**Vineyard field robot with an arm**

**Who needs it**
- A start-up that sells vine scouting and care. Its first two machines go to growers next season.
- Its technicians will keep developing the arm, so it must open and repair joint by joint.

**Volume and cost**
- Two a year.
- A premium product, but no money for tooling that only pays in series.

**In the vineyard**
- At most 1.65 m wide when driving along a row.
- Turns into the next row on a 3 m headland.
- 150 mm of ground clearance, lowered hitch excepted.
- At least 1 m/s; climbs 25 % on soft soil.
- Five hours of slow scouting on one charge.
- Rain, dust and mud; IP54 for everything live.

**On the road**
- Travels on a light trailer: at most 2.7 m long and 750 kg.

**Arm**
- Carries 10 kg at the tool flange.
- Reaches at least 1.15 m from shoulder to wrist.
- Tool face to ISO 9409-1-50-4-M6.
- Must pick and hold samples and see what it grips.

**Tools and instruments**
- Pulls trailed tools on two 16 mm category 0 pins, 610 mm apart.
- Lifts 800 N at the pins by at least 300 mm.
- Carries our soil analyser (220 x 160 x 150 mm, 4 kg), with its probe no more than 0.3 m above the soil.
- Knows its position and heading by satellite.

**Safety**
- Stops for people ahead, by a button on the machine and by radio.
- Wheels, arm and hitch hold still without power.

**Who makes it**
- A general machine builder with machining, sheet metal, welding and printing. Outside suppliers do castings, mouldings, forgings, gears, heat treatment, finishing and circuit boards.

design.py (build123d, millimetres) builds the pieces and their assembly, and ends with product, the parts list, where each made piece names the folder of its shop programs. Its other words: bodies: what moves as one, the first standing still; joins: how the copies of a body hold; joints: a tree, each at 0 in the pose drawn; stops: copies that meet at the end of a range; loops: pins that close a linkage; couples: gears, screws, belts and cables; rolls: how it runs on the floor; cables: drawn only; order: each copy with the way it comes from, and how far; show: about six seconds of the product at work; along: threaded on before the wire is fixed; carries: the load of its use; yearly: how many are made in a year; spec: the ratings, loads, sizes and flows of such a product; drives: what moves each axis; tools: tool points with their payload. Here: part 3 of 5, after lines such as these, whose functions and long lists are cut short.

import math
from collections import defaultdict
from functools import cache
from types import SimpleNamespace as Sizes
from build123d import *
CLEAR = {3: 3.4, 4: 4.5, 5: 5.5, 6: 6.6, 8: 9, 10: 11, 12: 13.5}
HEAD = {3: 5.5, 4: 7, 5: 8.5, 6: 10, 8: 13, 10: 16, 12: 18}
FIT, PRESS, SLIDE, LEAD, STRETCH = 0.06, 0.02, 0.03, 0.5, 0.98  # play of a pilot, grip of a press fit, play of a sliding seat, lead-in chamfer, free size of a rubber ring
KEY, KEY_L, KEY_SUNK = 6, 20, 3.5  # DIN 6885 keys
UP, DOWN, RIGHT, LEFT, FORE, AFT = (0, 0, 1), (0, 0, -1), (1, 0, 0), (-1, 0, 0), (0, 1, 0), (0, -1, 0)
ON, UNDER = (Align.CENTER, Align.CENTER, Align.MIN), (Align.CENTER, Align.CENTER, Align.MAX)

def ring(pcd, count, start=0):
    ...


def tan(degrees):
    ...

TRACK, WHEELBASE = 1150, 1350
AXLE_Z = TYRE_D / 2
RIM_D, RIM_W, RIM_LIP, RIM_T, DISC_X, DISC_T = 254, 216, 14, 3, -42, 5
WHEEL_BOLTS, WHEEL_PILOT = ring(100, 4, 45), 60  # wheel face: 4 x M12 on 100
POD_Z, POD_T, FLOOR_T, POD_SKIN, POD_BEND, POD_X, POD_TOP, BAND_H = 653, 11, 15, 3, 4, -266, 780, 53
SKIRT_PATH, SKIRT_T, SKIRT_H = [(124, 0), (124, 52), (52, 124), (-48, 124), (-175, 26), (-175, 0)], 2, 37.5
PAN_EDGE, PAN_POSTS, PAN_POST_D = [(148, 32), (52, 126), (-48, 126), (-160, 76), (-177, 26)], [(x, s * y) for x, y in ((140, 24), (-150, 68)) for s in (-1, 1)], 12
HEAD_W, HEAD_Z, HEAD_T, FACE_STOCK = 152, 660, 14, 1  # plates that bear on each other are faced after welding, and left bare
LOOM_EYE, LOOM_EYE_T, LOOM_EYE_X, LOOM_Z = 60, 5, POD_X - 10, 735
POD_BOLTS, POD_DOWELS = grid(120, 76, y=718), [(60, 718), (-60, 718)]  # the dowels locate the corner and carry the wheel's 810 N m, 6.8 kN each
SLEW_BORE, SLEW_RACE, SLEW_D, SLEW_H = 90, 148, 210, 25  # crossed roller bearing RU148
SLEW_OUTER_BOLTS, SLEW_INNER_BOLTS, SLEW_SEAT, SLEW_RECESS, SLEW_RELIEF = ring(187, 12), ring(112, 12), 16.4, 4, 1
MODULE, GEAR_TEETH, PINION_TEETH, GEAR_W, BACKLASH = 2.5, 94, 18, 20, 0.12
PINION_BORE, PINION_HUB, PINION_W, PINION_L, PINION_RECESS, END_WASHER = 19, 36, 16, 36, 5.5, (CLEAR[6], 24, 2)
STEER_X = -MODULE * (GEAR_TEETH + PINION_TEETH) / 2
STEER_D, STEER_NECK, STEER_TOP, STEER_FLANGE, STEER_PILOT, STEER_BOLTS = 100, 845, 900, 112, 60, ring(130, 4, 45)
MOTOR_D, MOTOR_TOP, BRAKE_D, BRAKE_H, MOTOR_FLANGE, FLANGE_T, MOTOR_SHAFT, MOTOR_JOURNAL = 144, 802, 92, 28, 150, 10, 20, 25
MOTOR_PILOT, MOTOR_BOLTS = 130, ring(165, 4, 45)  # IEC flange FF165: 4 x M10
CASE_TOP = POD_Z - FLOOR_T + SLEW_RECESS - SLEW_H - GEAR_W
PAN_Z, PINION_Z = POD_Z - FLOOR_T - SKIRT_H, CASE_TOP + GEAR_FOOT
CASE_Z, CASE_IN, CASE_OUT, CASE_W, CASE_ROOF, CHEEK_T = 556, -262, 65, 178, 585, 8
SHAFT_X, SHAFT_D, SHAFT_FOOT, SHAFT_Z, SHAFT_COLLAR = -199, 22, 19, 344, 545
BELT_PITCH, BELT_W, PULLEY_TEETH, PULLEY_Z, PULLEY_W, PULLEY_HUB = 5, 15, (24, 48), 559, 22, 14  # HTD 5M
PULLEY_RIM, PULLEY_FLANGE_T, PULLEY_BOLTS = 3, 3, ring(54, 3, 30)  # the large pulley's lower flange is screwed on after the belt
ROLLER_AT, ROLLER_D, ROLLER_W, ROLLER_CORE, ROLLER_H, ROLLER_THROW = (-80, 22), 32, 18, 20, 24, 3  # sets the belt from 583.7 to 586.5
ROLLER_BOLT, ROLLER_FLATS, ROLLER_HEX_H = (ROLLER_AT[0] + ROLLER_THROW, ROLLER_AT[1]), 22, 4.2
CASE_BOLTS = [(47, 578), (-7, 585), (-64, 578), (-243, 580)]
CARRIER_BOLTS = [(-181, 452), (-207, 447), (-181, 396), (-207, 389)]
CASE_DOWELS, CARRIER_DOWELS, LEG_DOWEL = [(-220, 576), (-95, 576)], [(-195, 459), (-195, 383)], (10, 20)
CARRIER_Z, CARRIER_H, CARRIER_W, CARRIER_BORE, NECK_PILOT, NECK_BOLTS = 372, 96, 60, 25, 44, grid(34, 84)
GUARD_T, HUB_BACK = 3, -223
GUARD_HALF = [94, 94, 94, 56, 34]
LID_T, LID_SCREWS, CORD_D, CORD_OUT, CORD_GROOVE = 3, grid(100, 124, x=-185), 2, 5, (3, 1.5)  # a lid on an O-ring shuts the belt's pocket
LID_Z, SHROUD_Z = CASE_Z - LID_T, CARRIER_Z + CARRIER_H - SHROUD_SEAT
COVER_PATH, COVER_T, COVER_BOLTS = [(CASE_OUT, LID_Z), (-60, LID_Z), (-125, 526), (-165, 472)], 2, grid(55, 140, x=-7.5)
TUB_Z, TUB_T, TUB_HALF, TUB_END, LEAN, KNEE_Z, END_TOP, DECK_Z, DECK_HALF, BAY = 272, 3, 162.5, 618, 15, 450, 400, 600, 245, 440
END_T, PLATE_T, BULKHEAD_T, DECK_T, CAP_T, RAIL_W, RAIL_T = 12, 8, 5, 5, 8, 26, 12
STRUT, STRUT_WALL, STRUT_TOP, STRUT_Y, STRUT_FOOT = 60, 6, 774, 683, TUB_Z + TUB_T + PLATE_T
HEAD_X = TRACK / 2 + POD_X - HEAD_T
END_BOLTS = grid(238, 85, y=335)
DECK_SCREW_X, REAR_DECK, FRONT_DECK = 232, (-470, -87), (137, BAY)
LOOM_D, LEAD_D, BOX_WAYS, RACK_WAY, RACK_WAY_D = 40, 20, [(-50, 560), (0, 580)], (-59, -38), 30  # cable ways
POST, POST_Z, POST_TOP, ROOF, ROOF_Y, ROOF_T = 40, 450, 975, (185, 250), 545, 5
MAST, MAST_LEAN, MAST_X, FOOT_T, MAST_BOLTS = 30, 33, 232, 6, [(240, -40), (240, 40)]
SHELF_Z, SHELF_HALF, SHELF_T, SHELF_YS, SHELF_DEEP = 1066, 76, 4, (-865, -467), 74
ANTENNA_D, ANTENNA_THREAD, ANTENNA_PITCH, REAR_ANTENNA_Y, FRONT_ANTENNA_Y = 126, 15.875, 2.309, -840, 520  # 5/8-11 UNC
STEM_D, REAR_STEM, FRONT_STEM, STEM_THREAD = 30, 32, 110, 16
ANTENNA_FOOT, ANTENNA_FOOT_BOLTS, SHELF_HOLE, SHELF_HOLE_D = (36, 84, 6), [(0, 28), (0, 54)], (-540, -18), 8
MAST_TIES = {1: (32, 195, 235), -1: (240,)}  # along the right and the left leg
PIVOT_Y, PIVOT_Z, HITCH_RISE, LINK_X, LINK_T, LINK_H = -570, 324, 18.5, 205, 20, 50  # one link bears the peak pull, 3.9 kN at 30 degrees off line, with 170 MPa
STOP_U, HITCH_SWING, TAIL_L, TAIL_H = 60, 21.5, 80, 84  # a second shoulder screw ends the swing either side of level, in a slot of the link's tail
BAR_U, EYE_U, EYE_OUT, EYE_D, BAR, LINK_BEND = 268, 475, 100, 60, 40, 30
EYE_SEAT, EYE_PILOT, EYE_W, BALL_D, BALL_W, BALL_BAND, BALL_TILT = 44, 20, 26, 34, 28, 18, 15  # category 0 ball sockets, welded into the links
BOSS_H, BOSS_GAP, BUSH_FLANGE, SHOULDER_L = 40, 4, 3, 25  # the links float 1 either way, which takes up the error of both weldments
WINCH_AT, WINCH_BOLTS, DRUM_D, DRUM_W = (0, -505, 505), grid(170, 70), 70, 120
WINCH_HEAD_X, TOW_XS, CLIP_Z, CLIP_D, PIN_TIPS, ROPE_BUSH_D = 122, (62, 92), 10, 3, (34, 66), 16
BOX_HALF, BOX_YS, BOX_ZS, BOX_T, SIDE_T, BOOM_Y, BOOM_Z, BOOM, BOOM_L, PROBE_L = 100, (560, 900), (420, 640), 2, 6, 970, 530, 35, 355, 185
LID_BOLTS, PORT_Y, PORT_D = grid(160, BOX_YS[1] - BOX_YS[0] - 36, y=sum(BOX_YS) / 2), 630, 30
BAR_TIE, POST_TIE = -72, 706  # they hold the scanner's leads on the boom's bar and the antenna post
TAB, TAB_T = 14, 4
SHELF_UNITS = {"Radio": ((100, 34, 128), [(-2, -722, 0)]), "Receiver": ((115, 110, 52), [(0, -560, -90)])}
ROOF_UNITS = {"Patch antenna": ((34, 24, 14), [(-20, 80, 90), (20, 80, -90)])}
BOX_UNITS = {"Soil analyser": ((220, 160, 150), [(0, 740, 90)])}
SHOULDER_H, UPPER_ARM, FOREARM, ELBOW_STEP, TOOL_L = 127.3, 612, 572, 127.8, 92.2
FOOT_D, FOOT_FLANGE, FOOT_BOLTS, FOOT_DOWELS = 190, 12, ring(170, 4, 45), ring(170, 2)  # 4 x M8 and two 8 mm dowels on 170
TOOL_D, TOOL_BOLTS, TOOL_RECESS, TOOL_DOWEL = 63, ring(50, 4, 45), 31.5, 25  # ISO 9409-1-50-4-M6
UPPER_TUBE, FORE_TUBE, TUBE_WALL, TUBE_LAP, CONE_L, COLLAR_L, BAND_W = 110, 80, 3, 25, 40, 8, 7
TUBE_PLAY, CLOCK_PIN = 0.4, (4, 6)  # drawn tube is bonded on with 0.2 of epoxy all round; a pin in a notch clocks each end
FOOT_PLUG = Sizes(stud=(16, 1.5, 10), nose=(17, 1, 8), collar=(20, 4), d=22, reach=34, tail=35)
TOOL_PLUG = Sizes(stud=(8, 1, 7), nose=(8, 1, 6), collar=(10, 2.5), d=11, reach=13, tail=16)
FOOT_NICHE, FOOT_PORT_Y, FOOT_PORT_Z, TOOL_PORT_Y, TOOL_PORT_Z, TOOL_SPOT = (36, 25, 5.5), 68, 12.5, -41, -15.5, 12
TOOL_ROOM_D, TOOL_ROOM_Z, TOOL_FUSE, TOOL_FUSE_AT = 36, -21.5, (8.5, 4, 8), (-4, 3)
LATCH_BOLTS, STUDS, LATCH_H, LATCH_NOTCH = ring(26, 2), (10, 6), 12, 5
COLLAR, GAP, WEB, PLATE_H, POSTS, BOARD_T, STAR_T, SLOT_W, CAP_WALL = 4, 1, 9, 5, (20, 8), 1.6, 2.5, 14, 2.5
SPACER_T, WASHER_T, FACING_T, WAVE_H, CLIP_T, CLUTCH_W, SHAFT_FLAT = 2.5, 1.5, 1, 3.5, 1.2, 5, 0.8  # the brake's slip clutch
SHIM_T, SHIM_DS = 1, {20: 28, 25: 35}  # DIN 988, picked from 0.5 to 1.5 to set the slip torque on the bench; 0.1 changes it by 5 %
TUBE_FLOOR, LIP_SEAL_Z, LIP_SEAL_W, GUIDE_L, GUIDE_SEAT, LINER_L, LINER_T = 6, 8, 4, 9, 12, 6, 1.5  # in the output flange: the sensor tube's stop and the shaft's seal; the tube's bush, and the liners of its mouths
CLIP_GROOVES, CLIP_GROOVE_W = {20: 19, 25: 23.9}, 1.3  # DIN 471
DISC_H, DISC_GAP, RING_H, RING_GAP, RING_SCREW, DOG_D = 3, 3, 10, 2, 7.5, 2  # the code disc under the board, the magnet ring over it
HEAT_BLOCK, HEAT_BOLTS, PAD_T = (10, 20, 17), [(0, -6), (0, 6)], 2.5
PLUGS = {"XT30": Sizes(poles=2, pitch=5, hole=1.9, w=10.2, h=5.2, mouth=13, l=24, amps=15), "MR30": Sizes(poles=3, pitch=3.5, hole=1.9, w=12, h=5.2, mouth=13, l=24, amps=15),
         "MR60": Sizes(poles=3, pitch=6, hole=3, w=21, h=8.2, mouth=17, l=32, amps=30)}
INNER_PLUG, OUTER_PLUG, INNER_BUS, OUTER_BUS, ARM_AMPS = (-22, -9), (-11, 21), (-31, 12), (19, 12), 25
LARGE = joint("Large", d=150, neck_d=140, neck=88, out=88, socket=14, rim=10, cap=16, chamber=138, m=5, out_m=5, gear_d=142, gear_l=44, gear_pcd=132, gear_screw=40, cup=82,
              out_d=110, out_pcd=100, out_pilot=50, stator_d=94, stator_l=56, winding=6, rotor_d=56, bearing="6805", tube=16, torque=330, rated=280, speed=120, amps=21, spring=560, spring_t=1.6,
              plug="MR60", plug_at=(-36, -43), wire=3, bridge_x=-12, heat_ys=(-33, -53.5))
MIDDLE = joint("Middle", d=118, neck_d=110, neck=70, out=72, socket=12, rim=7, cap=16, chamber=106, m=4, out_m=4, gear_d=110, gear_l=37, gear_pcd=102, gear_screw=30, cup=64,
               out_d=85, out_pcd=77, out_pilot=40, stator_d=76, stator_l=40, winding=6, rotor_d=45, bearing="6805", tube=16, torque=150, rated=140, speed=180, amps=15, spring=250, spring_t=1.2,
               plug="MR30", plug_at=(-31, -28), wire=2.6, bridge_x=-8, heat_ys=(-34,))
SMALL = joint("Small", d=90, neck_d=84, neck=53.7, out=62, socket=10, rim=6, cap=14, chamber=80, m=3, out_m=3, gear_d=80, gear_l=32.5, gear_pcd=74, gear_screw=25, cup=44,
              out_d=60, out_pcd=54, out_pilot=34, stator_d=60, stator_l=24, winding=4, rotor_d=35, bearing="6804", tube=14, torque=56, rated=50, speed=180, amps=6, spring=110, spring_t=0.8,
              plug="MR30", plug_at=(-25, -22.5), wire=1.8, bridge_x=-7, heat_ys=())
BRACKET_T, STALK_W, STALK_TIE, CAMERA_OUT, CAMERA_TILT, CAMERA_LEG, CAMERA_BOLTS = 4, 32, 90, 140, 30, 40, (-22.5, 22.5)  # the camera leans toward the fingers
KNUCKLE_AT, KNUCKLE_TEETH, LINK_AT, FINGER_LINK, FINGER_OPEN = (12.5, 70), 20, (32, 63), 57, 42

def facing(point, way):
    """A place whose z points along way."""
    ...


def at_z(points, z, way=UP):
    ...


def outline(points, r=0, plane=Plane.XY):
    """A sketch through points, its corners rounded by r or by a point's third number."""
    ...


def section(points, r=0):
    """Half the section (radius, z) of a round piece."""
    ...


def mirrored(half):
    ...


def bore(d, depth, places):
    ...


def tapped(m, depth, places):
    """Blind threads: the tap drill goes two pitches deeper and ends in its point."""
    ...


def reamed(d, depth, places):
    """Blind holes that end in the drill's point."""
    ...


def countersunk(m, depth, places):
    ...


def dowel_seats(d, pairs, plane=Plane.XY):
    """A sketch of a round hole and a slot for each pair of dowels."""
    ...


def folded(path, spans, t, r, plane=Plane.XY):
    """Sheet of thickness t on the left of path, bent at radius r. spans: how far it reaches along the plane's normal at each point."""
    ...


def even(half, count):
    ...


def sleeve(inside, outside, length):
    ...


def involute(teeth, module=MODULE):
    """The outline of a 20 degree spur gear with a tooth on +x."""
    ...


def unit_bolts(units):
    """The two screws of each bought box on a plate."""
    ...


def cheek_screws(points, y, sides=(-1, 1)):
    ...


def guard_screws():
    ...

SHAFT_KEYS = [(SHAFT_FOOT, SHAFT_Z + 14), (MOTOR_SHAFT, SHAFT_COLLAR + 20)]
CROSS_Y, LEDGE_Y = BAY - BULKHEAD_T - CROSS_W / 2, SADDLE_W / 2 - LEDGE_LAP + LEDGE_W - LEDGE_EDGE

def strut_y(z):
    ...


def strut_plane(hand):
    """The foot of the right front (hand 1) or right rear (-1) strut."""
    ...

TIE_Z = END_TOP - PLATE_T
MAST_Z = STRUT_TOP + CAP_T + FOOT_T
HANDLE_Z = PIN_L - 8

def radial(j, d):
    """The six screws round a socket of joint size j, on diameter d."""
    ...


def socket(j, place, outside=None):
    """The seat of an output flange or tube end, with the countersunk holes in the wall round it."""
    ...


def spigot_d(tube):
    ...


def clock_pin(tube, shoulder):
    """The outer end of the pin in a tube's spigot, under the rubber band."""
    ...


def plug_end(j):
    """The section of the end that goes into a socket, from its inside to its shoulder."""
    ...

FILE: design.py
def make_stator(j):
    r, gap, stack = (j.stator_d - 0.04) / 2, j.rotor_d / 2 + 0.5, j.stator_l - j.winding
    with BuildPart() as stator:
        revolve(section([(gap + 1, 0), (r, 0), (r, stack), (r - 2, stack), (r - 2, j.stator_l, 2), (gap + 1, j.stator_l, 2), (gap + 1, stack), (gap, stack), (gap, j.winding), (gap + 1, j.winding)]), Axis.Z)
    return stator.part


def make_rotor(j):
    return sleeve(j.journal + 3.05, j.rotor_d, j.stator_l - 2 * j.winding)


def plate_section(j):
    """Both bearings are sealed (2RS), and pressed on the shaft only. The rear one slides in its seat with 0.3 to the lip, and is bonded where it settles."""
    r, race, low, lip = (j.chamber - FIT) / 2, (j.race_d + 0.04) / 2, j.rear_z - j.floor, PLATE_H - 1.7
    return [(race + LEAD, low), (race + 3, low), (race + 3, 0), (r - LEAD, 0), (r, LEAD), (r, PLATE_H), (race - 2, PLATE_H), (race - 2, lip), (race, lip), (race, low + LEAD)]


def notch(j, z, deep):
    """The open way for the motor's and the joint's leads, at the rim of the bearing plate and the board."""
    with BuildSketch(Plane.XY.offset(z)) as way:
        with Locations((j.notch_x + j.chamber / 2, 0)):
            RectangleRounded(j.chamber, SLOT_W, 3.5)
    extrude(way.sketch, deep, mode=Mode.SUBTRACT)


def heat_screws(j):
    return at_z([(x + u, y + v) for x, y in j.heat_blocks for u, v in HEAT_BOLTS], 0, DOWN)


def make_bearing_plate(j):
    with BuildPart() as plate:
        revolve(section(plate_section(j)), Axis.Z)
        notch(j, 0, PLATE_H)
        bore(CLEAR[3], PLATE_H, at_z(j.posts, PLATE_H))
        bore(3, PLATE_H, [j.latch * spot for spot in at_z(LATCH_BOLTS, PLATE_H)])
        if j.heat_blocks:
            countersunk(3, PLATE_H, heat_screws(j))
    return plate.part


def make_heat_block():  # with a gap pad it leads the transistors' heat into the bearing plate and the housing
    with BuildPart() as block:
        Box(*HEAT_BLOCK, align=ON)
        tapped(3, 7, at_z(HEAT_BOLTS, 0, DOWN))
    return block.part


def make_gap_pad():  # drawn free: the transistors, 1 high, squeeze it by a fifth
    with BuildPart() as pad:
        Box(*HEAT_BLOCK[:2], PAD_T, align=ON)
    return pad.part


def make_pressure_washer(journal):
    with BuildPart() as washer:
        with BuildSketch():
            Circle(journal / 2 + CLUTCH_W)
            Circle(journal / 2 + 0.1, mode=Mode.SUBTRACT)
            with Locations((journal / 2 - SHAFT_FLAT + 0.1, 0)):
                Rectangle(2, journal / 2, align=(Align.MIN, Align.CENTER))
        extrude(amount=WASHER_T)
    return washer.part


def make_friction_washer(journal):
    return sleeve(journal + 0.3, journal + 2 * CLUTCH_W, FACING_T)


def make_shim(journal):
    return sleeve(journal + 0.1, SHIM_DS[journal], SHIM_T)


def make_wave_spring(j):  # its nested turns are drawn as one, 0.2 into each washer
    r, width, t = j.journal / 2 + CLUTCH_W / 2 - 0.3, CLUTCH_W - 1.5, j.spring_t
    rise = (WAVE_H + 0.4 - t) / 2
    with BuildPart() as wave:
        for angle in range(0, 121, 15):
            with BuildSketch(Plane.XZ.rotated((0, 0, angle))), Locations((r, WAVE_H / 2 + rise * math.sin(math.radians(3 * angle)))):
                Rectangle(width, t)
        loft()
    with BuildPart() as spring:
        with PolarLocations(0, 3):
            add(wave.part)
    return spring.part


def make_circlip(journal):
    r = CLIP_GROOVES[journal] / 2
    with BuildPart() as clip:
        with BuildSketch():
            Circle(r + 2.8)
            with Locations(*[(r + 2.2, y) for y in (-3, 3)]):
                Circle(2.2)
                Circle(1, mode=Mode.SUBTRACT)
            Circle(r, mode=Mode.SUBTRACT)
            Rectangle(journal, 2, align=(Align.MIN, Align.CENTER), mode=Mode.SUBTRACT)
        extrude(amount=CLIP_T)
    return clip.part


def make_star_wheel(j):  # squeezed between two friction washers: caught at speed, it slips
    with BuildPart() as star:
        with BuildSketch():
            Circle(j.journal / 2 + CLUTCH_W)
            with PolarLocations(j.star_r - 5, 6):
                RectangleRounded(9.4, 5, 1.5)
            Circle(j.journal / 2 + 0.12, mode=Mode.SUBTRACT)
        extrude(amount=STAR_T)
    return star.part


def make_brake_solenoid():
    with BuildPart() as solenoid:
        Box(18, 10, LATCH_H, align=ON)
        with BuildSketch():
            SlotCenterToCenter(26, 6.5)
            with Locations(*LATCH_BOLTS):
                Circle(CLEAR[3] / 2, mode=Mode.SUBTRACT)
        extrude(amount=3.5)
        with Locations(facing((0, -5.6, SMALL.star_z - SMALL.plate_z + STAR_T / 2), AFT)):
            Cylinder(2, 2, align=UNDER)  # the pin, drawn back by the coil; without current it springs 4 into the star wheel
    return solenoid.part


def make_motor_encoder(j):  # a reflecting code disc, so no field disturbs the joint's magnet ring
    r = (j.journal - PRESS) / 2
    with BuildPart() as disc:
        revolve(section([(r, 0), (r + 2, 0), (r + 2, DISC_H - 1), (r + 6, DISC_H - 1), (r + 6, DISC_H), (r, DISC_H)]), Axis.Z)
    return disc.part


def sensor_tube_l(j):
    return j.board_top + RING_GAP + RING_H + j.out + 2


def sensor_tube_section(j):
    """One shoulder stops on the output flange, and the other sets the magnet ring's gap; the journal under the ring runs in the rotor shaft's bush."""
    hole, seat, journal, r, length = j.tube_bore / 2, j.tube_seat / 2, j.guide / 2, j.tube / 2, sensor_tube_l(j)
    foot, waist = TUBE_FLOOR + 2, j.shaft_top - GUIDE_SEAT + j.out - 1
    return [(hole, 0), (seat - 0.3, 0), (seat, 0.3), (seat, foot), (r, foot), (r, waist - 1), (journal, waist), (journal, length - RING_H), (seat, length - RING_H), (seat, length - 0.3), (seat - 0.3, length), (hole, length)]

def make_sensor_tube(j):
    with BuildPart() as tube:
        revolve(section(sensor_tube_section(j)), Axis.Z)
        bore(DOG_D, 2, [facing((j.tube_seat / 2, 0, sensor_tube_l(j) - RING_H + RING_SCREW), RIGHT)])
    return tube.part


def make_tube_guide(j):
    hole, r = (j.guide + FIT) / 2, j.guide / 2 + 1 + PRESS
    with BuildPart() as bush:
        revolve(section([(hole, 1), (r + 2, 1), (r + 2, 0), (r, 0), (r, 1.3 - GUIDE_L), (r - 0.3, 1 - GUIDE_L), (hole + 0.4, 1 - GUIDE_L), (hole, 2 - GUIDE_L)]), Axis.Z)
    return bush.part


def make_liner(j):  # the leads bend and twist on its rounded mouth, clear of the metal
    r = j.tube_bore / 2 + PRESS
    with BuildPart() as liner:
        revolve(section([(r - 1, LINER_T, 2.5), (r + 2.5, LINER_T, 0.5), (r + 2.5, 0), (r, 0), (r, 0.3 - LINER_L), (r - 0.3, -LINER_L), (r - 1, -LINER_L, 0.6)]), Axis.Z)
    return liner.part


def make_dog_screw():
    d, length, dog = DOG_D / 2 - 0.02, 5, 1
    with BuildPart() as screw:
        revolve(section([(0, -length), (d, -length), (d, dog - length), (1.5, dog + 0.4 - length), (1.5, 0), (0, 0)]), Axis.Z)
        with BuildSketch():
            RegularPolygon(0.75, 6, major_radius=False)
        extrude(amount=-1.5, mode=Mode.SUBTRACT)
    return screw.part


def ring_screw(j):
    return facing((j.tube / 2 + 3.1, 0, RING_SCREW), RIGHT)


def make_joint_encoder(j):  # a screw's dog locates it in the tube, over the housing's rim; with that out, board and output flange come off
    with BuildPart() as hub:
        add(sleeve(j.tube_seat + SLIDE, j.tube + 6, RING_H))
        bore(3, 5, [ring_screw(j)])
    return hub.part


def power_plugs(j):
    return [("XT30", Pos(INNER_PLUG) * Rot(0, 0, 90)), ("XT30", Pos(OUTER_PLUG)), (j.plug, Pos(j.plug_at))]


def make_board(j):
    with BuildPart() as board:
        add(sleeve(j.tube + 2, j.board_d, BOARD_T))
        notch(j, 0, BOARD_T)
        with BuildSketch(), Locations(j.latch_way * Pos(0, LATCH_NOTCH / 2)):
            SlotOverall(2 * LATCH_NOTCH, LATCH_NOTCH, rotation=90)
        extrude(amount=BOARD_T, mode=Mode.SUBTRACT)
        bore(3.2, BOARD_T, at_z(j.posts, BOARD_T))
        for name, spot in power_plugs(j):
            with Locations(spot), GridLocations(1, PLUGS[name].pitch, 1, PLUGS[name].poles):
                Cylinder(PLUGS[name].hole / 2, BOARD_T, align=ON, mode=Mode.SUBTRACT)
    return board.part


def make_plug(name):  # socket and plug, mated; the leads leave toward +x
    plug = PLUGS[name]
    with BuildPart() as pair:
        with Locations((4, 0)):
            Box(plug.mouth - 4, plug.w, plug.h, align=(Align.MIN, Align.CENTER, Align.MIN))
        with Locations((plug.mouth, 0, plug.h / 2)):
            Box(plug.l - plug.mouth, plug.w - 0.6, plug.h - 0.6, align=(Align.MIN, Align.CENTER, Align.CENTER))
        with GridLocations(1, plug.pitch, 1, plug.poles):
            Box(8, plug.hole, plug.h / 2 + 1, align=ON)
            Cylinder(plug.hole / 2 - 0.1, BOARD_T + 1, align=UNDER)
        split(bisect_by=Plane.YZ.offset(-plug.hole / 2))
    return pair.part


def make_upright_plug(width, depth, high, socket_h):  # socket and plug, mated
    with BuildPart() as pair:
        Box(width, depth, socket_h, align=ON)
        Box(width - 2, depth, high, align=ON)
    return pair.part


def make_standoff(length, stud):
    with BuildPart() as post:
        with BuildSketch():
            RegularPolygon(2.5, 6, major_radius=False)
        extrude(amount=length)
        Cylinder(1.5, stud, align=UNDER)
        bore(3, standoff_thread(length), [Pos(0, 0, length)])
    return post.part


def standoff_thread(length):
    return min(length - 1, 7)


def gear_screw_z(j):
    """Where the heads of the gear's screws bear, from its output end."""
    return j.gear_l + 2 * j.m - j.gear_screw


def make_gear_case(j):  # the inside of the unit is only outlined: teeth and rollers are left out
    r, race, cup = (j.gear_d - FIT) / 2, (j.out_d + FIT) / 2, j.cup / 2 + 0.2
    with BuildPart() as case:
        revolve(section([(race, 0), (r, 0), (r, j.gear_l - LEAD), (r - LEAD, j.gear_l), (j.race_d / 2, j.gear_l), (j.race_d / 2, j.gear_l - 2), (cup, j.gear_l - 2), (cup, 12.05), (race, 12.05)]), Axis.Z)
        bore(CLEAR[j.m], j.gear_l, at_z(j.gear_bolts, 0, DOWN))
        bore(HEAD[j.m] + 2, gear_screw_z(j), at_z(j.gear_bolts, 0, DOWN))
    return case.part


def make_flexspline(j):
    race, cup, high = j.out_d / 2, j.cup / 2, j.gear_l + GAP - 3
    with BuildPart() as output:
        revolve(section([(j.out_pilot / 2, 0), (race, 0), (race, 13), (cup, 13), (cup, high), (cup - 1, high), (cup - 1, 13), (j.out_pilot / 2, 13)]), Axis.Z)
        bore(j.out_m, 12, at_z(j.out_bolts, 0, DOWN))
    return output.part


def make_wave_generator(j):
    with BuildPart() as wave:
        r, hole = j.cup / 2 - 1.1, (j.journal - PRESS) / 2
        revolve(section([(hole, -10), (r, -10), (r, -3), (hole + 1.8, -3), (hole + 1.8, j.front_z - j.seat), (hole, j.front_z - j.seat)]), Axis.Z)
    return wave.part


# ---------------------------------------------------------------- arm foot, tubes and hand
FOOT_H, TOOL_H = SHOULDER_H - LARGE.out, TOOL_L - SMALL.out
FOOT_SECTION = [(45, 0), (FOOT_D / 2 - LEAD, 0), (FOOT_D / 2, LEAD), (FOOT_D / 2, FOOT_FLANGE - 1), (FOOT_D / 2 - 1, FOOT_FLANGE), (75, FOOT_FLANGE), (LARGE.neck_d / 2, FOOT_FLANGE + 8), (LARGE.neck_d / 2, FOOT_H),
                (LARGE.socket_d / 2 + LEAD, FOOT_H), (LARGE.socket_d / 2, FOOT_H - LEAD), (LARGE.socket_d / 2, FOOT_H - LARGE.socket), (45, FOOT_H - LARGE.socket)]
TOOL_SECTION = [(0, -TOOL_H + 6), (TOOL_RECESS / 2, -TOOL_H + 6), (TOOL_RECESS / 2, LEAD - TOOL_H), (TOOL_RECESS / 2 + LEAD, -TOOL_H), (TOOL_D / 2 - LEAD, -TOOL_H), (TOOL_D / 2, LEAD - TOOL_H), (TOOL_D / 2, 5 - TOOL_H),
                (SMALL.neck_d / 2 - 3, 5 - TOOL_H), (SMALL.neck_d / 2, 8 - TOOL_H), (SMALL.neck_d / 2, 0), (SMALL.socket_d / 2 + LEAD, 0), (SMALL.socket_d / 2, -LEAD), (SMALL.socket_d / 2, -SMALL.socket),
                (TOOL_ROOM_D / 2, -SMALL.socket), (TOOL_ROOM_D / 2, TOOL_ROOM_Z), (0, TOOL_ROOM_Z)]
FOOT_PORT, TOOL_PORT = Plane((0, FOOT_PORT_Y, FOOT_PORT_Z), LEFT, FORE).location, Plane((0, TOOL_PORT_Y, TOOL_PORT_Z), DOWN, AFT).location


def make_arm_foot():
    with BuildPart() as foot:
        revolve(section(FOOT_SECTION), Axis.Z)
        socket(LARGE, Pos(0, 0, FOOT_H))
        bore(CLEAR[8], FOOT_FLANGE, at_z(FOOT_BOLTS, FOOT_FLANGE))
        extrude(dowel_seats(8, [FOOT_DOWELS]), FOOT_FLANGE, mode=Mode.SUBTRACT)
        width, high, r = FOOT_NICHE
        with BuildSketch(), Locations((0, FOOT_PORT_Y + width)):
            RectangleRounded(width, 2 * width, r)
        extrude(amount=high, mode=Mode.SUBTRACT)
        bore(FOOT_PLUG.stud[0], FOOT_PORT_Y - 40, [FOOT_PORT])
    return foot.part


def make_tool_flange():
    with BuildPart() as flange:
        revolve(section(TOOL_SECTION), Axis.Z)
        socket(SMALL, Pos())
        tapped(6, 13, at_z(TOOL_BOLTS, -TOOL_H, DOWN))
        reamed(6, 9, at_z([(0, TOOL_DOWEL)], -TOOL_H, DOWN))
        bore(TOOL_SPOT, 2, [TOOL_PORT * Pos(0, 0, 2)])
        bore(TOOL_PLUG.stud[0], -TOOL_PORT_Y - 15, [TOOL_PORT])
    return flange.part


def make_round_socket(p):
    (stud, _, deep), (nose, _, long), (flats, t) = p.stud, p.nose, p.collar
    with BuildPart() as socket:
        Cylinder(stud / 2, deep, align=UNDER)
        with BuildSketch():
            RegularPolygon(flats / 2, 6, major_radius=False)
        extrude(amount=t)
        Cylinder(nose / 2, t + long, align=ON)
    return socket.part


def plug_tail(p):
    """Where the lead leaves an angled plug, from the seat of its socket."""
    return Pos(p.tail, 0, p.collar[1] + p.reach)


def make_round_plug(p):  # its coupling nut and its body are drawn as one
    bend, t = plug_tail(p).position.Z, p.collar[1]
    with BuildPart() as plug:
        revolve(section([(0, t + 1), (p.d / 2, t + 1), (p.d / 2, bend + p.d / 2, 2), (0, bend + p.d / 2)]), Axis.Z)
        with Locations(facing((0, 0, bend), RIGHT)):
            Cylinder(0.4 * p.d, p.tail, align=ON)
        bore(p.nose[0], p.nose[2], at_z([(0, 0)], t, DOWN))
    return plug.part


def make_tool_fuse():
    with BuildPart() as fuse:
        Box(*TOOL_FUSE, align=ON)
    return fuse.part


def tube_end_section(j, tube, length):
    """A fitting between a neck of size j and a tube, which is bonded on."""
    seat, hole = spigot_d(tube) / 2, min(tube / 2 - TUBE_WALL - 4, j.socket_d / 2 - j.rim)
    inside = [(hole, length - 4), (j.socket_d / 2 - j.rim, 4)] if hole < j.socket_d / 2 - j.rim - 1 else []
    return [*plug_end(j), (j.neck_d / 2, 0), (j.neck_d / 2, 5), (tube / 2, length), (seat, length), (seat, length + TUBE_LAP - 1), (seat - 1, length + TUBE_LAP), (hole, length + TUBE_LAP), *inside]


TUBE_ENDS = {"Shoulder fitting": (LARGE, UPPER_TUBE, CONE_L), "Elbow fitting": (MIDDLE, UPPER_TUBE, COLLAR_L), "Forearm fitting": (SMALL, FORE_TUBE, COLLAR_L)}


def make_tube_end(name):
    j, tube, length = TUBE_ENDS[name]
    with BuildPart() as end:
        revolve(section(tube_end_section(j, tube, length)), Axis.Z)
        bore(j.m, j.rim + 1, radial(j, j.socket_d))
        bore(CLOCK_PIN[0] - PRESS, tube / 2, [clock_pin(tube, length)])
    return end.part


NOTCH_W, NOTCH_L = CLOCK_PIN[0] + FIT, BAND_W - 1


def make_arm_tube(d, length):
    with BuildPart() as tube:
        add(sleeve(d - 2 * TUBE_WALL, d, length))
        with BuildSketch(Plane.XZ), Locations((0, 0), (0, length)):
            SlotOverall(2 * NOTCH_L, NOTCH_W, rotation=90)
        extrude(amount=d, mode=Mode.SUBTRACT)
    return tube.part


def make_tube_band(d):
    return sleeve(STRETCH * d, d + 5, BAND_W)


CAMERA_BEND = Pos(CAMERA_OUT, 0, 0) * Rot(0, -CAMERA_TILT, 0)
CAMERA_PATH = [(-38, 0), (CAMERA_OUT, 0), tuple((CAMERA_BEND * Pos(CAMERA_LEG, 0)).position)[::2]]


def camera_place():
    """The inside of the bracket's raised end; the camera looks along its z, at the fingers and beyond them."""
    return CAMERA_BEND * Pos(0.6 * CAMERA_LEG, 0, BRACKET_T) * Rot(0, 0, 90)


def make_camera_bracket():
    with BuildPart() as bracket:
        add(folded(CAMERA_PATH, even(32, 3), BRACKET_T, 5, Plane.XZ))
        with BuildSketch():
            with GridLocations(1, STALK_W + 46, 1, 2), Locations((CAMERA_OUT / 2 + 12, 0)):
                RectangleRounded(CAMERA_OUT - 50, 46, 12)
        extrude(amount=BRACKET_T, mode=Mode.SUBTRACT)
        fillet(bracket.edges().filter_by(Axis.Z).group_by(Axis.X)[0], 28)
        bore(CLEAR[6], BRACKET_T, at_z(TOOL_BOLTS, BRACKET_T))
        bore(6.3, BRACKET_T, at_z([(0, -TOOL_DOWEL)], BRACKET_T))
        bore(TOOL_RECESS + 0.3, BRACKET_T, at_z([(0, 0)], BRACKET_T))
        bore(CLEAR[3], BRACKET_T, [camera_place() * Pos(x, 0) for x in CAMERA_BOLTS])
    return bracket.part


def make_camera():
    with BuildPart() as camera:
        with BuildSketch():
            SlotOverall(90, 25)
        extrude(amount=25)
        bore(3, 6, at_z([(x, 0) for x in CAMERA_BOLTS], 0, DOWN))
        bore(9, 1, at_z([(x, 0) for x in (-30, -12, 20, 33)], 25))  # lenses
    return camera.part


def make_palm():
    with BuildPart() as palm:
        revolve(section([(0, -BRACKET_T - 3), ((TOOL_RECESS - FIT) / 2, -BRACKET_T - 3), ((TOOL_RECESS - FIT) / 2, 0), (37.5, 0), (37.5, 14), (35, 16), (35, 40, 6), (27, 52), (0, 52)]), Axis.Z)
        extrude(outline(mirrored([(30, 40), (41, 56, 4), (41, 70, 6), (20, 84, 6)]), plane=Plane.XZ), 11.5, both=True)
        with Locations((0, -TOOL_DOWEL)):
            Cylinder((6 - PRESS) / 2, BRACKET_T + 6, align=UNDER)  # dowel
        with Locations((0, 0, 53)):
            Box(90, 13.2, 40, align=ON, mode=Mode.SUBTRACT)
        bore(6 + FIT, 24, [facing((x, 12, z), FORE) for x, z in mirrored([KNUCKLE_AT, LINK_AT])])
        bore(CLEAR[6], 52, at_z(TOOL_BOLTS, 52))
        bore(11, 46, at_z(TOOL_BOLTS, 52))
    return palm.part


def make_finger_link(tooth=None):
    """tooth: on the two knuckles, which are geared together, how many pitches a tooth stands off the line between them."""
    with BuildPart() as link:
        with BuildSketch():
            with Locations((FINGER_LINK / 2, 0)):
                SlotCenterToCenter(FINGER_LINK, 10)
            Circle(6)
            if tooth is not None:
                add(involute(KNUCKLE_TEETH, 2 * KNUCKLE_AT[0] / KNUCKLE_TEETH), rotation=270 - FINGER_OPEN + tooth * 360 / KNUCKLE_TEETH)
        extrude(amount=6.5, both=True)
        with Locations((0, 0), (FINGER_LINK, 0)):
            Cylinder(3, 23)
    return link.part


def make_finger():
    x, z = LINK_AT[0] - KNUCKLE_AT[0], LINK_AT[1] - KNUCKLE_AT[1]
    with BuildPart() as finger:
        extrude(outline([(-8, -6, 3), (x + 7, z - 9, 5), (x + 7, z + 10, 5), (1, 18), (-1, 46, 2), (-8, 46)], plane=Plane.XZ), 11.5, both=True)
        with Locations((0, 0, 6.5)):
            Box(80, 13.2, 40, align=UNDER, mode=Mode.SUBTRACT)
        bore(6 + FIT, 24, [facing((u, 12, v), FORE) for u, v in ((0, 0), (x, z))])
    return finger.part


# ---------------------------------------------------------------- assembly
places, bodies, joins, joints, couples, drives, loops, cables = defaultdict(list), {"frame": []}, [], [], [], [], [], []
SCREW_NAMES = {"ISO4762": "Screw", "ISO7380": "Button screw", "ISO10642": "Countersunk screw", "ISO4017": "Bolt", "ISO4026": "Set screw"}
stops, screw_kinds = [], {}  # every screw goes in with medium threadlocker


def numbers(vector):
    return [round(v, 5) for v in vector]


class Bench:
    """A sub-assembly: where each copy stands, what it moves with and is joined to, and the way it goes in."""

    def __init__(self, name, body="frame", frame=Location()):
        self.name, self.body, self.frame, self.steps = name, body, frame, []

    def beside(self, name, body=None):
        return Bench(f"{self.name} {name}", body or self.body, self.frame)

    def point(self, point):
        return numbers((self.frame * Pos(point)).position)

    def way(self, way):
        return numbers(((self.frame * Pos(way)).position - self.frame.position).normalized())

    def add(self, piece, spot=Pos(), body=None, **joined):
        places[piece].append(self.frame * spot)
        name = f"{piece}-{len(places[piece])}"
        bodies.setdefault(body or self.body, []).append(name)
        joins.extend([name, other, how] for how, others in joined.items() for other in ([others] if isinstance(others, str) else others))
        return name

    def step(self, names, way=UP, travel=60):
        self.steps.append({"put": names, "from": self.way(way), "travel": travel} if self.steps else {"put": names})

    def put(self, piece, spot=Pos(), way=UP, travel=60, body=None, **joined):
        name = self.add(piece, spot, body, **joined)
        self.step([name], way, travel)
        return name

    def each(self, piece, spots, travel=30, body=None):
        """Copies that go in along their own z; those that come the same way share a step."""
        batches = defaultdict(list)
        for spot in spots:
            batches[tuple(numbers(spot.z_axis.direction))].append(self.add(piece, spot, body))
        for way, names in batches.items():
            self.step(names, way, travel)

    def screws(self, m, length, spots, standard="ISO4762", body=None, travel=None):
        piece = f"{SCREW_NAMES[standard]} M{m}x{length}"
        screw_kinds[piece] = (standard, m, length)
        self.each(piece, spots, travel or length + 2, body)

    def bearing(self, size, spot, way, inner, outer, travel=30):
        rings = [self.add(f"Bearing {size} inner", spot, inner), self.add(f"Bearing {size} outer", spot, outer)]
        self.step(rings, way, travel)
        return rings

    def tie(self, piece, spot, onto, body=None):
        self.steps.append({"put": [self.add(piece, spot, body, tie=onto)], "in_place": "tied"})

    def take(self, other, way=UP, travel=100):
        self.steps.append({"group": other.name, "steps": other.steps})
        self.steps.append({"put": ["@" + other.name], "from": self.way(way), "travel": travel} if len(self.steps) > 1 else {"put": ["@" + other.name]})

    def units(self, units, z, y=0):
        for name, (size, spots) in units.items():
            self.step([self.add(name, Pos(u, v + y, z) * Rot(0, 0, turn)) for u, v, turn in spots], UP, 120)
        self.screws(4, 10, at_z([(u, v + y) for u, v in unit_bolts(units)], z + TAB_T), travel=120)

    def hinge(self, name, on, moves, at, axis, **more):
        joints.append({"name": name, "type": "hinge", "on": on, "moves": moves, "at": self.point(at), "axis": self.way(axis), **more})


def build_frame():
    weld = Bench("welded frame")
    tub, eyes, heads = weld.put("Tub"), [], []
    for s in (-1, 1):
        weld.put("Flange rail", Pos(s * DECK_SCREW_X, 0, DECK_Z - TUB_T), (s, 0, 0), weld=tub)
    for s in (-1, 1):
        foot = weld.put("Strut foot", Pos(0, s * strut_y(STRUT_FOOT), TUB_Z + TUB_T), UP, 400, weld=tub)
        struts = []
        for turn, hand in ((0, s), (180, -s)):
            side, y = Rot(0, 0, turn), hand * WHEELBASE / 2
            head = weld.beside(f"strut {turn} {hand}")
            strut = head.put("Strut A" if hand > 0 else "Strut B", side * strut_plane(hand).location)
            cap = head.put("Strut cap", side * Pos(0, hand * STRUT_Y, STRUT_TOP), weld=strut)
            gusset = head.put("Gusset", side * Pos(0, hand * strut_y(685)), (1 - turn / 90, 0, 0), weld=strut)
            plate = head.put("Head plate", side * Pos(HEAD_X, y), (1 - turn / 90, 0, 0), weld=[cap, gusset])
            heads.append((side * Pos(HEAD_X + HEAD_T - LEG_DOWEL[1] / 2, y), plate))
            spot = side * Plane((TRACK / 2 + LOOM_EYE_X, y - hand * (HEAD_W + LOOM_EYE) / 2, LOOM_Z), (0, -hand, 0), RIGHT).location
            eyes.append((spot, head.put("Loom eye", spot, (0, -s, 0), weld=plate)))
            weld.take(head, (side * strut_plane(hand).location).z_axis.direction, 250)
            joins.extend([[strut, foot, "weld"], [strut, tub, "weld"]])
            struts.append(strut)
        wall = weld.put("Bulkhead", Pos(0, s * (BAY - BULKHEAD_T / 2)), UP, 340, weld=tub)
        weld.put("Cross rail", Pos(0, s * CROSS_Y, DECK_Z), weld=wall)
        tie = weld.put("Strut tie", Rot(0, 0, 90 - 90 * s) * Pos(0, 0, TIE_Z), UP, 420, weld=[*struts, wall, tub])
        weld.put("Tub end", Rot(0, 0, 90 + 90 * s) * Pos(0, -TUB_END), (0, s, 0), weld=[tub, tie])
        weld.put("Pivot boss", Plane((s * (LINK_X - BOSS_GAP), PIVOT_Y + STOP_U / 2, PIVOT_Z), UP, (s, 0, 0)).location, (s, 0, 0), weld=tub)
    post = weld.put("Antenna post", Pos(0, BAY + POST / 2, POST_Z), UP, 200, weld=wall)
    weld.put("Post roof", Pos(0, ROOF_Y, POST_TOP), weld=post)
    for spot, eye in eyes:
        weld.put("Loom grommet", spot, spot.z_axis.direction, 15, snap=eye)
    for spot, plate in heads:
        dowels = [spot * facing((0, y, z), RIGHT) for y, z in POD_DOWELS]
        weld.step([weld.add("Leg dowel", dowel, press=plate) for dowel in dowels], dowels[0].z_axis.direction, 20)
    return weld


def press_dowels(bench, points, block, s):
    bench.step([bench.add("Leg dowel", spot, press=block) for spot in cheek_screws(points, CASE_W / 2 + CHEEK_T - LEG_DOWEL[1], [s])], (0, s, 0), 20)


def build_corner(name, sx, sy):
    corner = Bench(f"corner {name}", frame=Pos(sx * TRACK / 2, sy * WHEELBASE / 2) * Rot(0, 0, 90 - 90 * sx))
    leg_body, wheel_body, shaft_body, rotor_body, roller_body, pinion_body = (f"{part} {name}" for part in ("leg", "wheel", "shaft", "rotor", "roller", "pinion"))
    top, axle, slew_z, inward = Pos(0, 0, POD_Z), Pos(0, 0, AXLE_Z), CASE_TOP + GEAR_W, -sx * sy

    floor = corner.put("Pod floor", top)
    end = corner.put("Pod end", Pos(POD_X, 0), weld=floor)
    wall = corner.put("Pod wall A", top, FORE, weld=[floor, end])
    corner.put("Pod wall B", top, AFT, weld=[floor, end, wall])
    band = corner.put("Pod band", Pos(0, 0, POD_Z - BAND_H / 2), FORE, weld=floor)
    corner.put("Pod band", Pos(0, 0, POD_Z - BAND_H / 2) * Rot(180, 0, 0), AFT, weld=[floor, band])
    corner.step([corner.add("Slewing outer", Pos(0, 0, slew_z)), corner.add("Slewing inner", Pos(0, 0, slew_z), leg_body)], DOWN)
    corner.screws(8, 25, at_z(SLEW_OUTER_BOLTS, slew_z + SLEW_H - SLEW_SEAT, DOWN))
    gear = corner.put("Steering gear", Pos(0, 0, CASE_TOP), DOWN, body=leg_body)
    pan, skirt = corner.beside("gear pan"), Pos(0, 0, PAN_Z + SKIRT_H / 2)
    bottom = pan.put("Gear pan", Pos(0, 0, PAN_Z))
    half = pan.put("Gear skirt", skirt, weld=bottom)
    pan.put("Gear skirt", skirt * Rot(180, 0, 0), weld=[bottom, half])
    pan.step([pan.add("Pan post", spot, weld=bottom) for spot in at_z(PAN_POSTS, PAN_Z)])
    pan.put("Pan wiper", Pos(0, 0, PAN_Z), glue=bottom)
    corner.take(pan, DOWN)
    corner.screws(6, 25, at_z(PAN_POSTS, POD_Z), "ISO10642")

    leg = corner.beside("leg", leg_body)
    case = leg.put("Drive case")
    upright = leg.beside("shaft", shaft_body)
    shaft = upright.put("Upright shaft", Pos(SHAFT_X, 0))
    upright.step([upright.add("Key", Pos(SHAFT_X + d / 2 - KEY_SUNK, 0, z), press=shaft) for d, z in SHAFT_KEYS], RIGHT, 10)
    large = upright.put("Large pulley", Pos(SHAFT_X, 0, PULLEY_Z))
    upright.screws(6, 8, [facing((SHAFT_X, 18, PULLEY_Z - PULLEY_HUB / 2), FORE)], "ISO4026")
    upright.put("Pulley spacer", Pos(SHAFT_X, 0, PULLEY_Z + PULLEY_W), UP, 20)
    inner, outer = upright.bearing("6804", Pos(SHAFT_X, 0, CASE_ROOF), UP, shaft_body, leg_body)
    joins.extend([[inner, shaft, "press"], [outer, case, "glue"]])
    leg.take(upright, DOWN, 60)
    press_dowels(leg, CASE_DOWELS, case, inward)
    corner.take(leg, DOWN)
    corner.screws(8, 50, at_z(SLEW_INNER_BOLTS, slew_z + SLEW_SEAT), body=leg_body)

    traction = corner.beside("traction motor")
    motor, rotor = traction.add("Traction motor", top), traction.add("Traction rotor", top, rotor_body)
    traction.step([motor, rotor, traction.add("Traction brake", Pos(0, 0, MOTOR_TOP))])
    traction.put("Key", Pos(MOTOR_SHAFT / 2 - KEY_SUNK, 0, PULLEY_Z + 14), RIGHT, 10, rotor_body, press=rotor)
    small = traction.put("Small pulley", Pos(0, 0, PULLEY_Z + PULLEY_W) * Rot(180, 0, 0), DOWN, body=rotor_body)
    traction.screws(6, 8, [facing((0, -18, PULLEY_Z + PULLEY_W + PULLEY_HUB / 2), AFT)], "ISO4026", rotor_body)
    corner.take(traction, UP, 240)
    corner.screws(10, 20, at_z(MOTOR_BOLTS, POD_Z + FLANGE_T))
    belt = corner.add("Belt", Pos(0, 0, PULLEY_Z + PULLEY_W / 2), leg_body)
    corner.steps.append({"put": [belt], "in_place": "wound"})  # an endless belt, passed slack over the shaft's free end and laid on the pulleys; to change it one cheek comes off and the hub is dropped
    corner.put("Pulley flange", Pos(SHAFT_X, 0, PULLEY_Z), DOWN, 230, shaft_body)
    corner.screws(3, 10, at_z([(SHAFT_X + x, y) for x, y in PULLEY_BOLTS], PULLEY_Z, DOWN), "ISO10642", shaft_body)
    spot = Pos(*ROLLER_AT, CASE_ROOF - ROLLER_H)
    roller = corner.add("Tension roller", spot, roller_body)
    corner.step([corner.add("Roller core", spot, leg_body), roller], DOWN, 40)
    corner.screws(8, 35, at_z([ROLLER_BOLT], CASE_ROOF - ROLLER_H, DOWN), "ISO7380", leg_body)
    corner.put("Lid cord", Pos(), DOWN, 230, leg_body)
    lid = leg.beside("lid")
    plate = lid.put("Belt lid", Pos(0, 0, LID_Z))
    lid.put("Shroud grommet", facing((SHAFT_X, 0, CASE_Z), DOWN), DOWN, 15, snap=plate)
    corner.take(lid, DOWN, 230)
    corner.screws(6, 12, at_z(LID_SCREWS, LID_Z, DOWN), "ISO7380", leg_body)

    hub = leg.beside("hub")
    flange, quill = hub.add("Hub flange", axle * Rot(0, 90, 0), wheel_body), hub.add("Hub input", Pos(SHAFT_X, 0, AXLE_Z), shaft_body)
    hub.step([hub.add("Hub gearbox", axle), flange, quill])
    carrier = hub.put("Hub carrier")
    press_dowels(hub, CARRIER_DOWELS, carrier, inward)
    hub.screws(10, 110, at_z([(SHAFT_X + x, y) for x, y in NECK_BOLTS], CARRIER_Z + CARRIER_H))
    hub.put("Shaft shroud", Pos(SHAFT_X, 0, SHROUD_Z), glue=carrier)
    corner.take(hub, DOWN, 230)
    for s, cheek in ((inward, "Cheek"), (-inward, "Plain cheek")):
        corner.put(cheek, Pos(0, s * (CASE_W + CHEEK_T) / 2), (0, s, 0), body=leg_body)
        corner.screws(10, 25, cheek_screws(CASE_BOLTS + CARRIER_BOLTS, CASE_W / 2 + CHEEK_T, [s]), body=leg_body)
    corner.put("Belt cover", Pos(), RIGHT, 260, leg_body)
    corner.screws(6, 16, at_z(COVER_BOLTS, LID_Z - COVER_T, DOWN), "ISO7380", leg_body)
    guard = corner.beside("guard", leg_body)
    back = guard.put("Leg guard")
    for s in (-1, 1):
        guard.step([guard.add(wing, Pos(0, s * (GUARD_HALF[0] + GUARD_T / 2)), weld=back) for wing in ("Guard wing", "Lower wing")], (0, s, 0))
    corner.take(guard, (-1, 0, -0.2))
    corner.screws(6, 12, guard_screws(), "ISO7380", leg_body)

    steering, mesh = corner.beside("steering motor"), Pos(STEER_X, 0) * Rot(0, 0, 180 / PINION_TEETH)
    gearmotor, output = steering.add("Steering motor", Pos(STEER_X, 0, POD_Z)), steering.add("Steering output", mesh * top, pinion_body)
    steering.step([gearmotor, output, steering.add("Steering head", Pos(STEER_X, 0, POD_Z))])
    pinion = steering.put("Steering pinion", mesh * Pos(0, 0, PINION_Z), DOWN, body=pinion_body)
    washer_z = PINION_Z + PINION_RECESS - END_WASHER[2]
    steering.put("End washer", mesh * Pos(0, 0, washer_z), DOWN, 20, pinion_body)
    steering.screws(6, 12, at_z([(STEER_X, 0)], washer_z, DOWN), "ISO7380", pinion_body)
    corner.take(steering, UP, 200)
    corner.screws(8, 20, at_z([(STEER_X + x, y) for x, y in STEER_BOLTS], POD_Z + FLANGE_T))

    tyre = corner.add("Tyre", axle * Rot(0, 0, 90 - 90 * sx) * Rot(0, 90, 0), wheel_body)
    corner.step([corner.add("Rim", axle * Rot(0, 90, 0), wheel_body), tyre], RIGHT, 320)
    corner.screws(12, 25, [axle * Rot(0, 90, 0) * spot for spot in at_z(WHEEL_BOLTS, DISC_X + DISC_T)], "ISO4017", wheel_body)

    steer = f"steer {name}"
    corner.hinge(steer, "frame", leg_body, (0, 0, slew_z + SLEW_H / 2), UP, range=[-90, 90])
    corner.hinge(pinion_body, "frame", pinion_body, (STEER_X, 0, POD_Z), UP)
    corner.hinge(wheel_body, leg_body, wheel_body, (-100, 0, AXLE_Z), (-sx, 0, 0))
    corner.hinge(shaft_body, leg_body, shaft_body, (SHAFT_X, 0, CASE_ROOF), UP)
    corner.hinge(rotor_body, "frame", rotor_body, (0, 0, POD_Z + FLANGE_T), UP)
    corner.hinge(roller_body, leg_body, roller_body, (*ROLLER_AT, PULLEY_Z + PULLEY_W / 2), UP)
    couples.extend([{"follows": pinion_body, "drive": steer, "ratio": -GEAR_TEETH / PINION_TEETH, "between": [pinion, gear]},
                    {"follows": shaft_body, "drive": wheel_body, "ratio": 30 * sx, "between": [quill, flange], "unit": True},
                    {"follows": rotor_body, "drive": shaft_body, "between": [small, large], "belt": belt},
                    {"follows": roller_body, "drive": shaft_body, "between": [roller, large], "belt": belt, "crossed": True}])
    # Steering: 1.27 N m x 30 x 94/18 x 0.85. Traction: 3.2 N m x 2 x 30 x 0.85.
    drives.extend([{"joint": steer, "by": [gearmotor, output], "rated": 165, "peak": 330, "speed": 60, "brake": True},
                   {"joint": wheel_body, "by": [motor, rotor], "rated": 160, "peak": 250, "speed": 300, "brake": True, "with": steer}])
    return corner


HITCH = Plane((0, PIVOT_Y, PIVOT_Z), (0, -1, tan(HITCH_RISE)), (0, tan(HITCH_RISE), 1)).location
ROPE_LUG = Pos(BAR_U, 0, BAR / 2)

def build_hitch(robot):
    back = Bench("tow plate")
    plate_y = -TUB_END - END_T
    plate = back.put("Tool plate", Pos(0, plate_y))
    for x in TOW_XS:
        back.put("Tow lug", Pos(x, plate_y - PLATE_T), AFT, weld=plate)
    robot.take(back, AFT)
    robot.screws(12, 20, [facing((x, plate_y - PLATE_T, z), AFT) for x, z in END_BOLTS], "ISO4017")

    hitch = Bench("hitch", "hitch", HITCH)
    bar = hitch.put("Crossbar", Plane((BAR_U, -LINK_X, 0), RIGHT, FORE).location)
    lug = hitch.put("Rope lug", ROPE_LUG, weld=bar)
    sides, links, eyes = [Rot(turn, 0, 0) * Pos(0, LINK_X, 0) for turn in (0, 180)], [], []
    for side, s, hand in zip(sides, (1, -1), ("right", "left")):
        links.append(hitch.put("Hitch link", side, (0, s, 0), weld=bar))
        spot = side * facing((EYE_U, EYE_OUT, 0), FORE)
        eyes.append(hitch.add("Hitch ball", spot, f"{hand} ball"))
        hitch.step([hitch.add("Hitch eye", spot, weld=links[-1]), eyes[-1]], (0, s, 0), 30)
        joints.append({"name": f"{hand} ball", "type": "ball", "on": "hitch", "moves": f"{hand} ball", "at": hitch.point(spot.position), "axis": hitch.way((0, s, 0)), "range": [-BALL_TILT, BALL_TILT], "slack": True})
    for side, s, link in zip(sides, (1, -1), links):
        hitch.put("Pivot bush", side * facing((0, 0, 0), FORE), (0, -s, 0), 20, press=link)
    hitch.put("Rope bush", ROPE_LUG * facing((0, -PLATE_T / 2, 20), FORE), FORE, 20, press=lug)
    robot.take(hitch, AFT, 200)
    robot.each("Pivot screw", [facing((s * (LINK_X - BOSS_GAP), PIVOT_Y + u, PIVOT_Z), (s, 0, 0)) for u in (STOP_U, 0) for s in (1, -1)], 2 * SHOULDER_L)
    swing = [HITCH_RISE - HITCH_SWING, HITCH_RISE + HITCH_SWING]  # the winch's limit switches act 2 degrees ahead of each stop
    hitch.hinge("hitch", "frame", "hitch", (0, 0, 0), FORE, range=swing)
    stops.extend({"joint": "hitch", "at": at, "between": [links[0], "Pivot screw-1"]} for at in swing)
    for side, s, tip, eye, hand in zip(sides, (1, -1), PIN_TIPS, eyes, ("right", "left")):
        name = f"{hand} pin"
        pin = Bench(name, name, Plane((HITCH * side * Pos(EYE_U, tip, 0)).position, DOWN, (s, 0, 0)).location)
        shank = pin.put("Hitch pin")
        handle = pin.put("Pin handle", facing((-12, 0, HANDLE_Z), RIGHT), RIGHT, 30, press=shank)
        robot.take(pin, (s, 0, 0), 110)
        clip = robot.put("Pin clip", pin.frame * Pos(0, 0, CLIP_Z), UP, 60, name, clamp=shank)
        middle = EYE_OUT - tip
        play = [middle + BALL_W / 2 - HANDLE_Z + 3, middle - BALL_W / 2 - CLIP_Z - CLIP_D / 2]
        joints.append({"name": name, "type": "slide", "on": f"{hand} ball", "moves": name, "at": pin.point((0, 0, middle)), "axis": pin.way(UP), "range": play})
        stops.extend({"joint": name, "at": at, "between": [end, eye]} for at, end in zip(play, (handle, clip)))

    winch, drum = robot.add("Winch", Pos(WINCH_AT)), robot.add("Winch drum", Pos(WINCH_AT) * Rot(0, 90, 0), "drum")
    robot.step([winch, drum], UP, 420)
    robot.screws(8, 16, [facing((x, BULKHEAD_T - BAY, WINCH_AT[2] + z), FORE) for x, z in WINCH_BOLTS], travel=80)
    robot.hinge("drum", "frame", "drum", WINCH_AT, RIGHT)
    couples.append({"follows": "drum", "drive": "hitch", "ratio": 4.5, "drum": drum, "cable": True})  # the mean: it falls from 5.2 at the top to 3.5 at the bottom
    drives.append({"joint": "hitch", "by": [winch, drum], "rated": 440, "peak": 530, "speed": 4, "brake": True})  # 3.5 kN of rope on an arm of 128 at the lower stop; weight lowers it


def antenna(bench, piece, length, y, z, t, standard="ISO4762"):
    bench.put(piece, Pos(0, y, z))
    bench.screws(8, 20, at_z([(0, y)], z - t, DOWN), standard)
    top = Pos(0, y, z + length) * Rot(0, 0, -20)
    bench.step([bench.add("Antenna base", top), bench.add("Antenna dome", top)], UP, 30)


def mast_leg(s):
    """The foot of the right (1) or left (-1) leg, z along it and y forward."""
    return Pos(s * MAST_X, -STRUT_Y, MAST_Z) * Rot(0, -s * MAST_LEAN, 0)


def build_mast(robot):
    mast = Bench("mast")
    shelf = mast.put("Shelf", Pos(0, 0, SHELF_Z))
    sides, legs = [Pos(0, -STRUT_Y) * Rot(0, 0, turn) for turn in (0, 180)], {}
    for side, s in zip(sides, (1, -1)):
        legs[s] = mast.put("Mast leg", mast_leg(s) * Rot(0, 0, 90 - 90 * s), (s, 0, 0), weld=shelf)
        mast.put("Mast foot", side * Pos(0, 0, MAST_Z - FOOT_T), DOWN, weld=legs[s])
    for name, (size, [(x, y, turn)]) in SHELF_UNITS.items():
        mast.step([mast.add(name, Pos(x, y, SHELF_Z) * Rot(0, 0, turn)), *([mast.add("Whip", Pos(x, y, SHELF_Z + size[2]))] if name == "Radio" else [])], UP, 30)
    mast.screws(4, 8, at_z(unit_bolts(SHELF_UNITS), SHELF_Z + TAB_T))
    stand, top, bolts = mast.beside("antenna"), SHELF_Z + ANTENNA_FOOT[2], [(x, REAR_ANTENNA_Y + y) for x, y in ANTENNA_FOOT_BOLTS]
    stand.put("Antenna foot", Pos(0, REAR_ANTENNA_Y, SHELF_Z))
    antenna(stand, "Short stem", REAR_STEM, REAR_ANTENNA_Y, top, ANTENNA_FOOT[2], "ISO10642")
    dish = stand.steps.pop()  # it goes on last, over the foot's screws
    mast.take(stand)
    mast.screws(6, 30, at_z(bolts, top))
    mast.each("Nut M6", at_z(bolts, SHELF_Z - SHELF_T, DOWN))
    mast.steps.append(dish)
    robot.take(mast)
    robot.screws(8, 16, [side * spot for side in sides for spot in at_z(MAST_BOLTS, MAST_Z)])
    for s, stations in MAST_TIES.items():
        for z in stations:
            robot.tie("Mast tie", mast_leg(s) * Pos(0, 0, z), legs[s])
    robot.units(ROOF_UNITS, POST_TOP + ROOF_T, ROOF_Y)
    antenna(robot, "Long stem", FRONT_STEM, FRONT_ANTENNA_Y, POST_TOP + ROOF_T, ROOF_T)


def build_front(robot):
    front, plate_y, probe_z = Bench("front unit"), TUB_END + END_T, BOOM_Z - BAR / 2 - PROBE_L
    shell = front.put("Box shell")
    front.step([front.add("Nut M4", spot, weld=shell) for spot in at_z(unit_bolts(BOX_UNITS), BOX_ZS[0], DOWN)], DOWN, 10)
    for x, y in LID_BOLTS:
        front.steps.append({"put": [front.add("Nut M5", facing((x, y, BOX_ZS[1] - BOX_T), DOWN), weld=shell)], "path": [[0, 0, -6], [math.copysign(80, x), 0, 0]]})
    bar = front.add("Boom bar", Plane((-BOX_HALF, BOOM_Y, BOOM_Z), FORE, RIGHT).location)
    sides = [front.put("Box side", Pos(-BOX_HALF - SIDE_T / 2, 0), LEFT, weld=[shell, bar])]
    front.step([bar], RIGHT)
    sides.append(front.put("Box side", Pos(BOX_HALF + SIDE_T / 2, 0), RIGHT, weld=[shell, bar]))
    front.put("Tool plate", Rot(0, 0, 180) * Pos(0, -plate_y), DOWN, 150, weld=sides)
    front.put("Boom", Plane((0, BOOM_Y + BAR / 2, BOOM_Z), RIGHT, FORE).location, FORE, weld=bar)
    front.put("Scanner pad", Pos(0, BOOM_Y, BOOM_Z + BAR / 2), weld=bar)
    tube = front.put("Probe tube", Pos(0, BOOM_Y, probe_z), DOWN, weld=bar)
    front.put("Probe plate", Pos(0, BOOM_Y, probe_z - SIDE_T), DOWN, weld=tube)
    for (x, z), y, way in zip(BOX_WAYS, BOX_YS, (AFT, FORE)):
        front.put("Box grommet", facing((x, y, z), way), way, 15, snap=shell)
    scanner, probe = Pos(0, BOOM_Y, BOOM_Z + BAR / 2 + PLATE_T), Pos(0, BOOM_Y, probe_z - SIDE_T) * Rot(180, 0, 0)
    front.step([front.add("Scanner", scanner), front.add("Scanner cap", scanner)])
    front.put("Soil sensor", probe, DOWN)
    front.screws(4, 10, [at * spot for at, length in ((scanner, 56), (probe, 50)) for spot in at_z(ring(length + TAB, 2), TAB_T)])
    front.put("Soil analyser", Pos(0, BOX_UNITS["Soil analyser"][1][0][1], BOX_ZS[0] + BOX_T) * Rot(0, 0, 90), UP, 230)
    front.screws(4, 10, at_z(unit_bolts(BOX_UNITS), BOX_ZS[0] + BOX_T + TAB_T), travel=230)
    lid = front.put("Box lid", Pos(0, 0, BOX_ZS[1]))
    front.screws(5, 10, at_z(LID_BOLTS, BOX_ZS[1] + BOX_T), "ISO7380")
    front.put("Port plug", Pos(0, PORT_Y, BOX_ZS[1] + BOX_T), snap=lid)
    robot.take(front, FORE, 200)
    robot.screws(12, 20, [facing((x, plate_y + PLATE_T, z), FORE) for x, z in END_BOLTS])
    robot.tie("Post tie", Plane((BAR_TIE, BOOM_Y, BOOM_Z), FORE, RIGHT).location, bar)
    robot.tie("Post tie", Pos(0, BAY + POST / 2, POST_TIE) * Rot(0, 0, 90), "Antenna post-1")
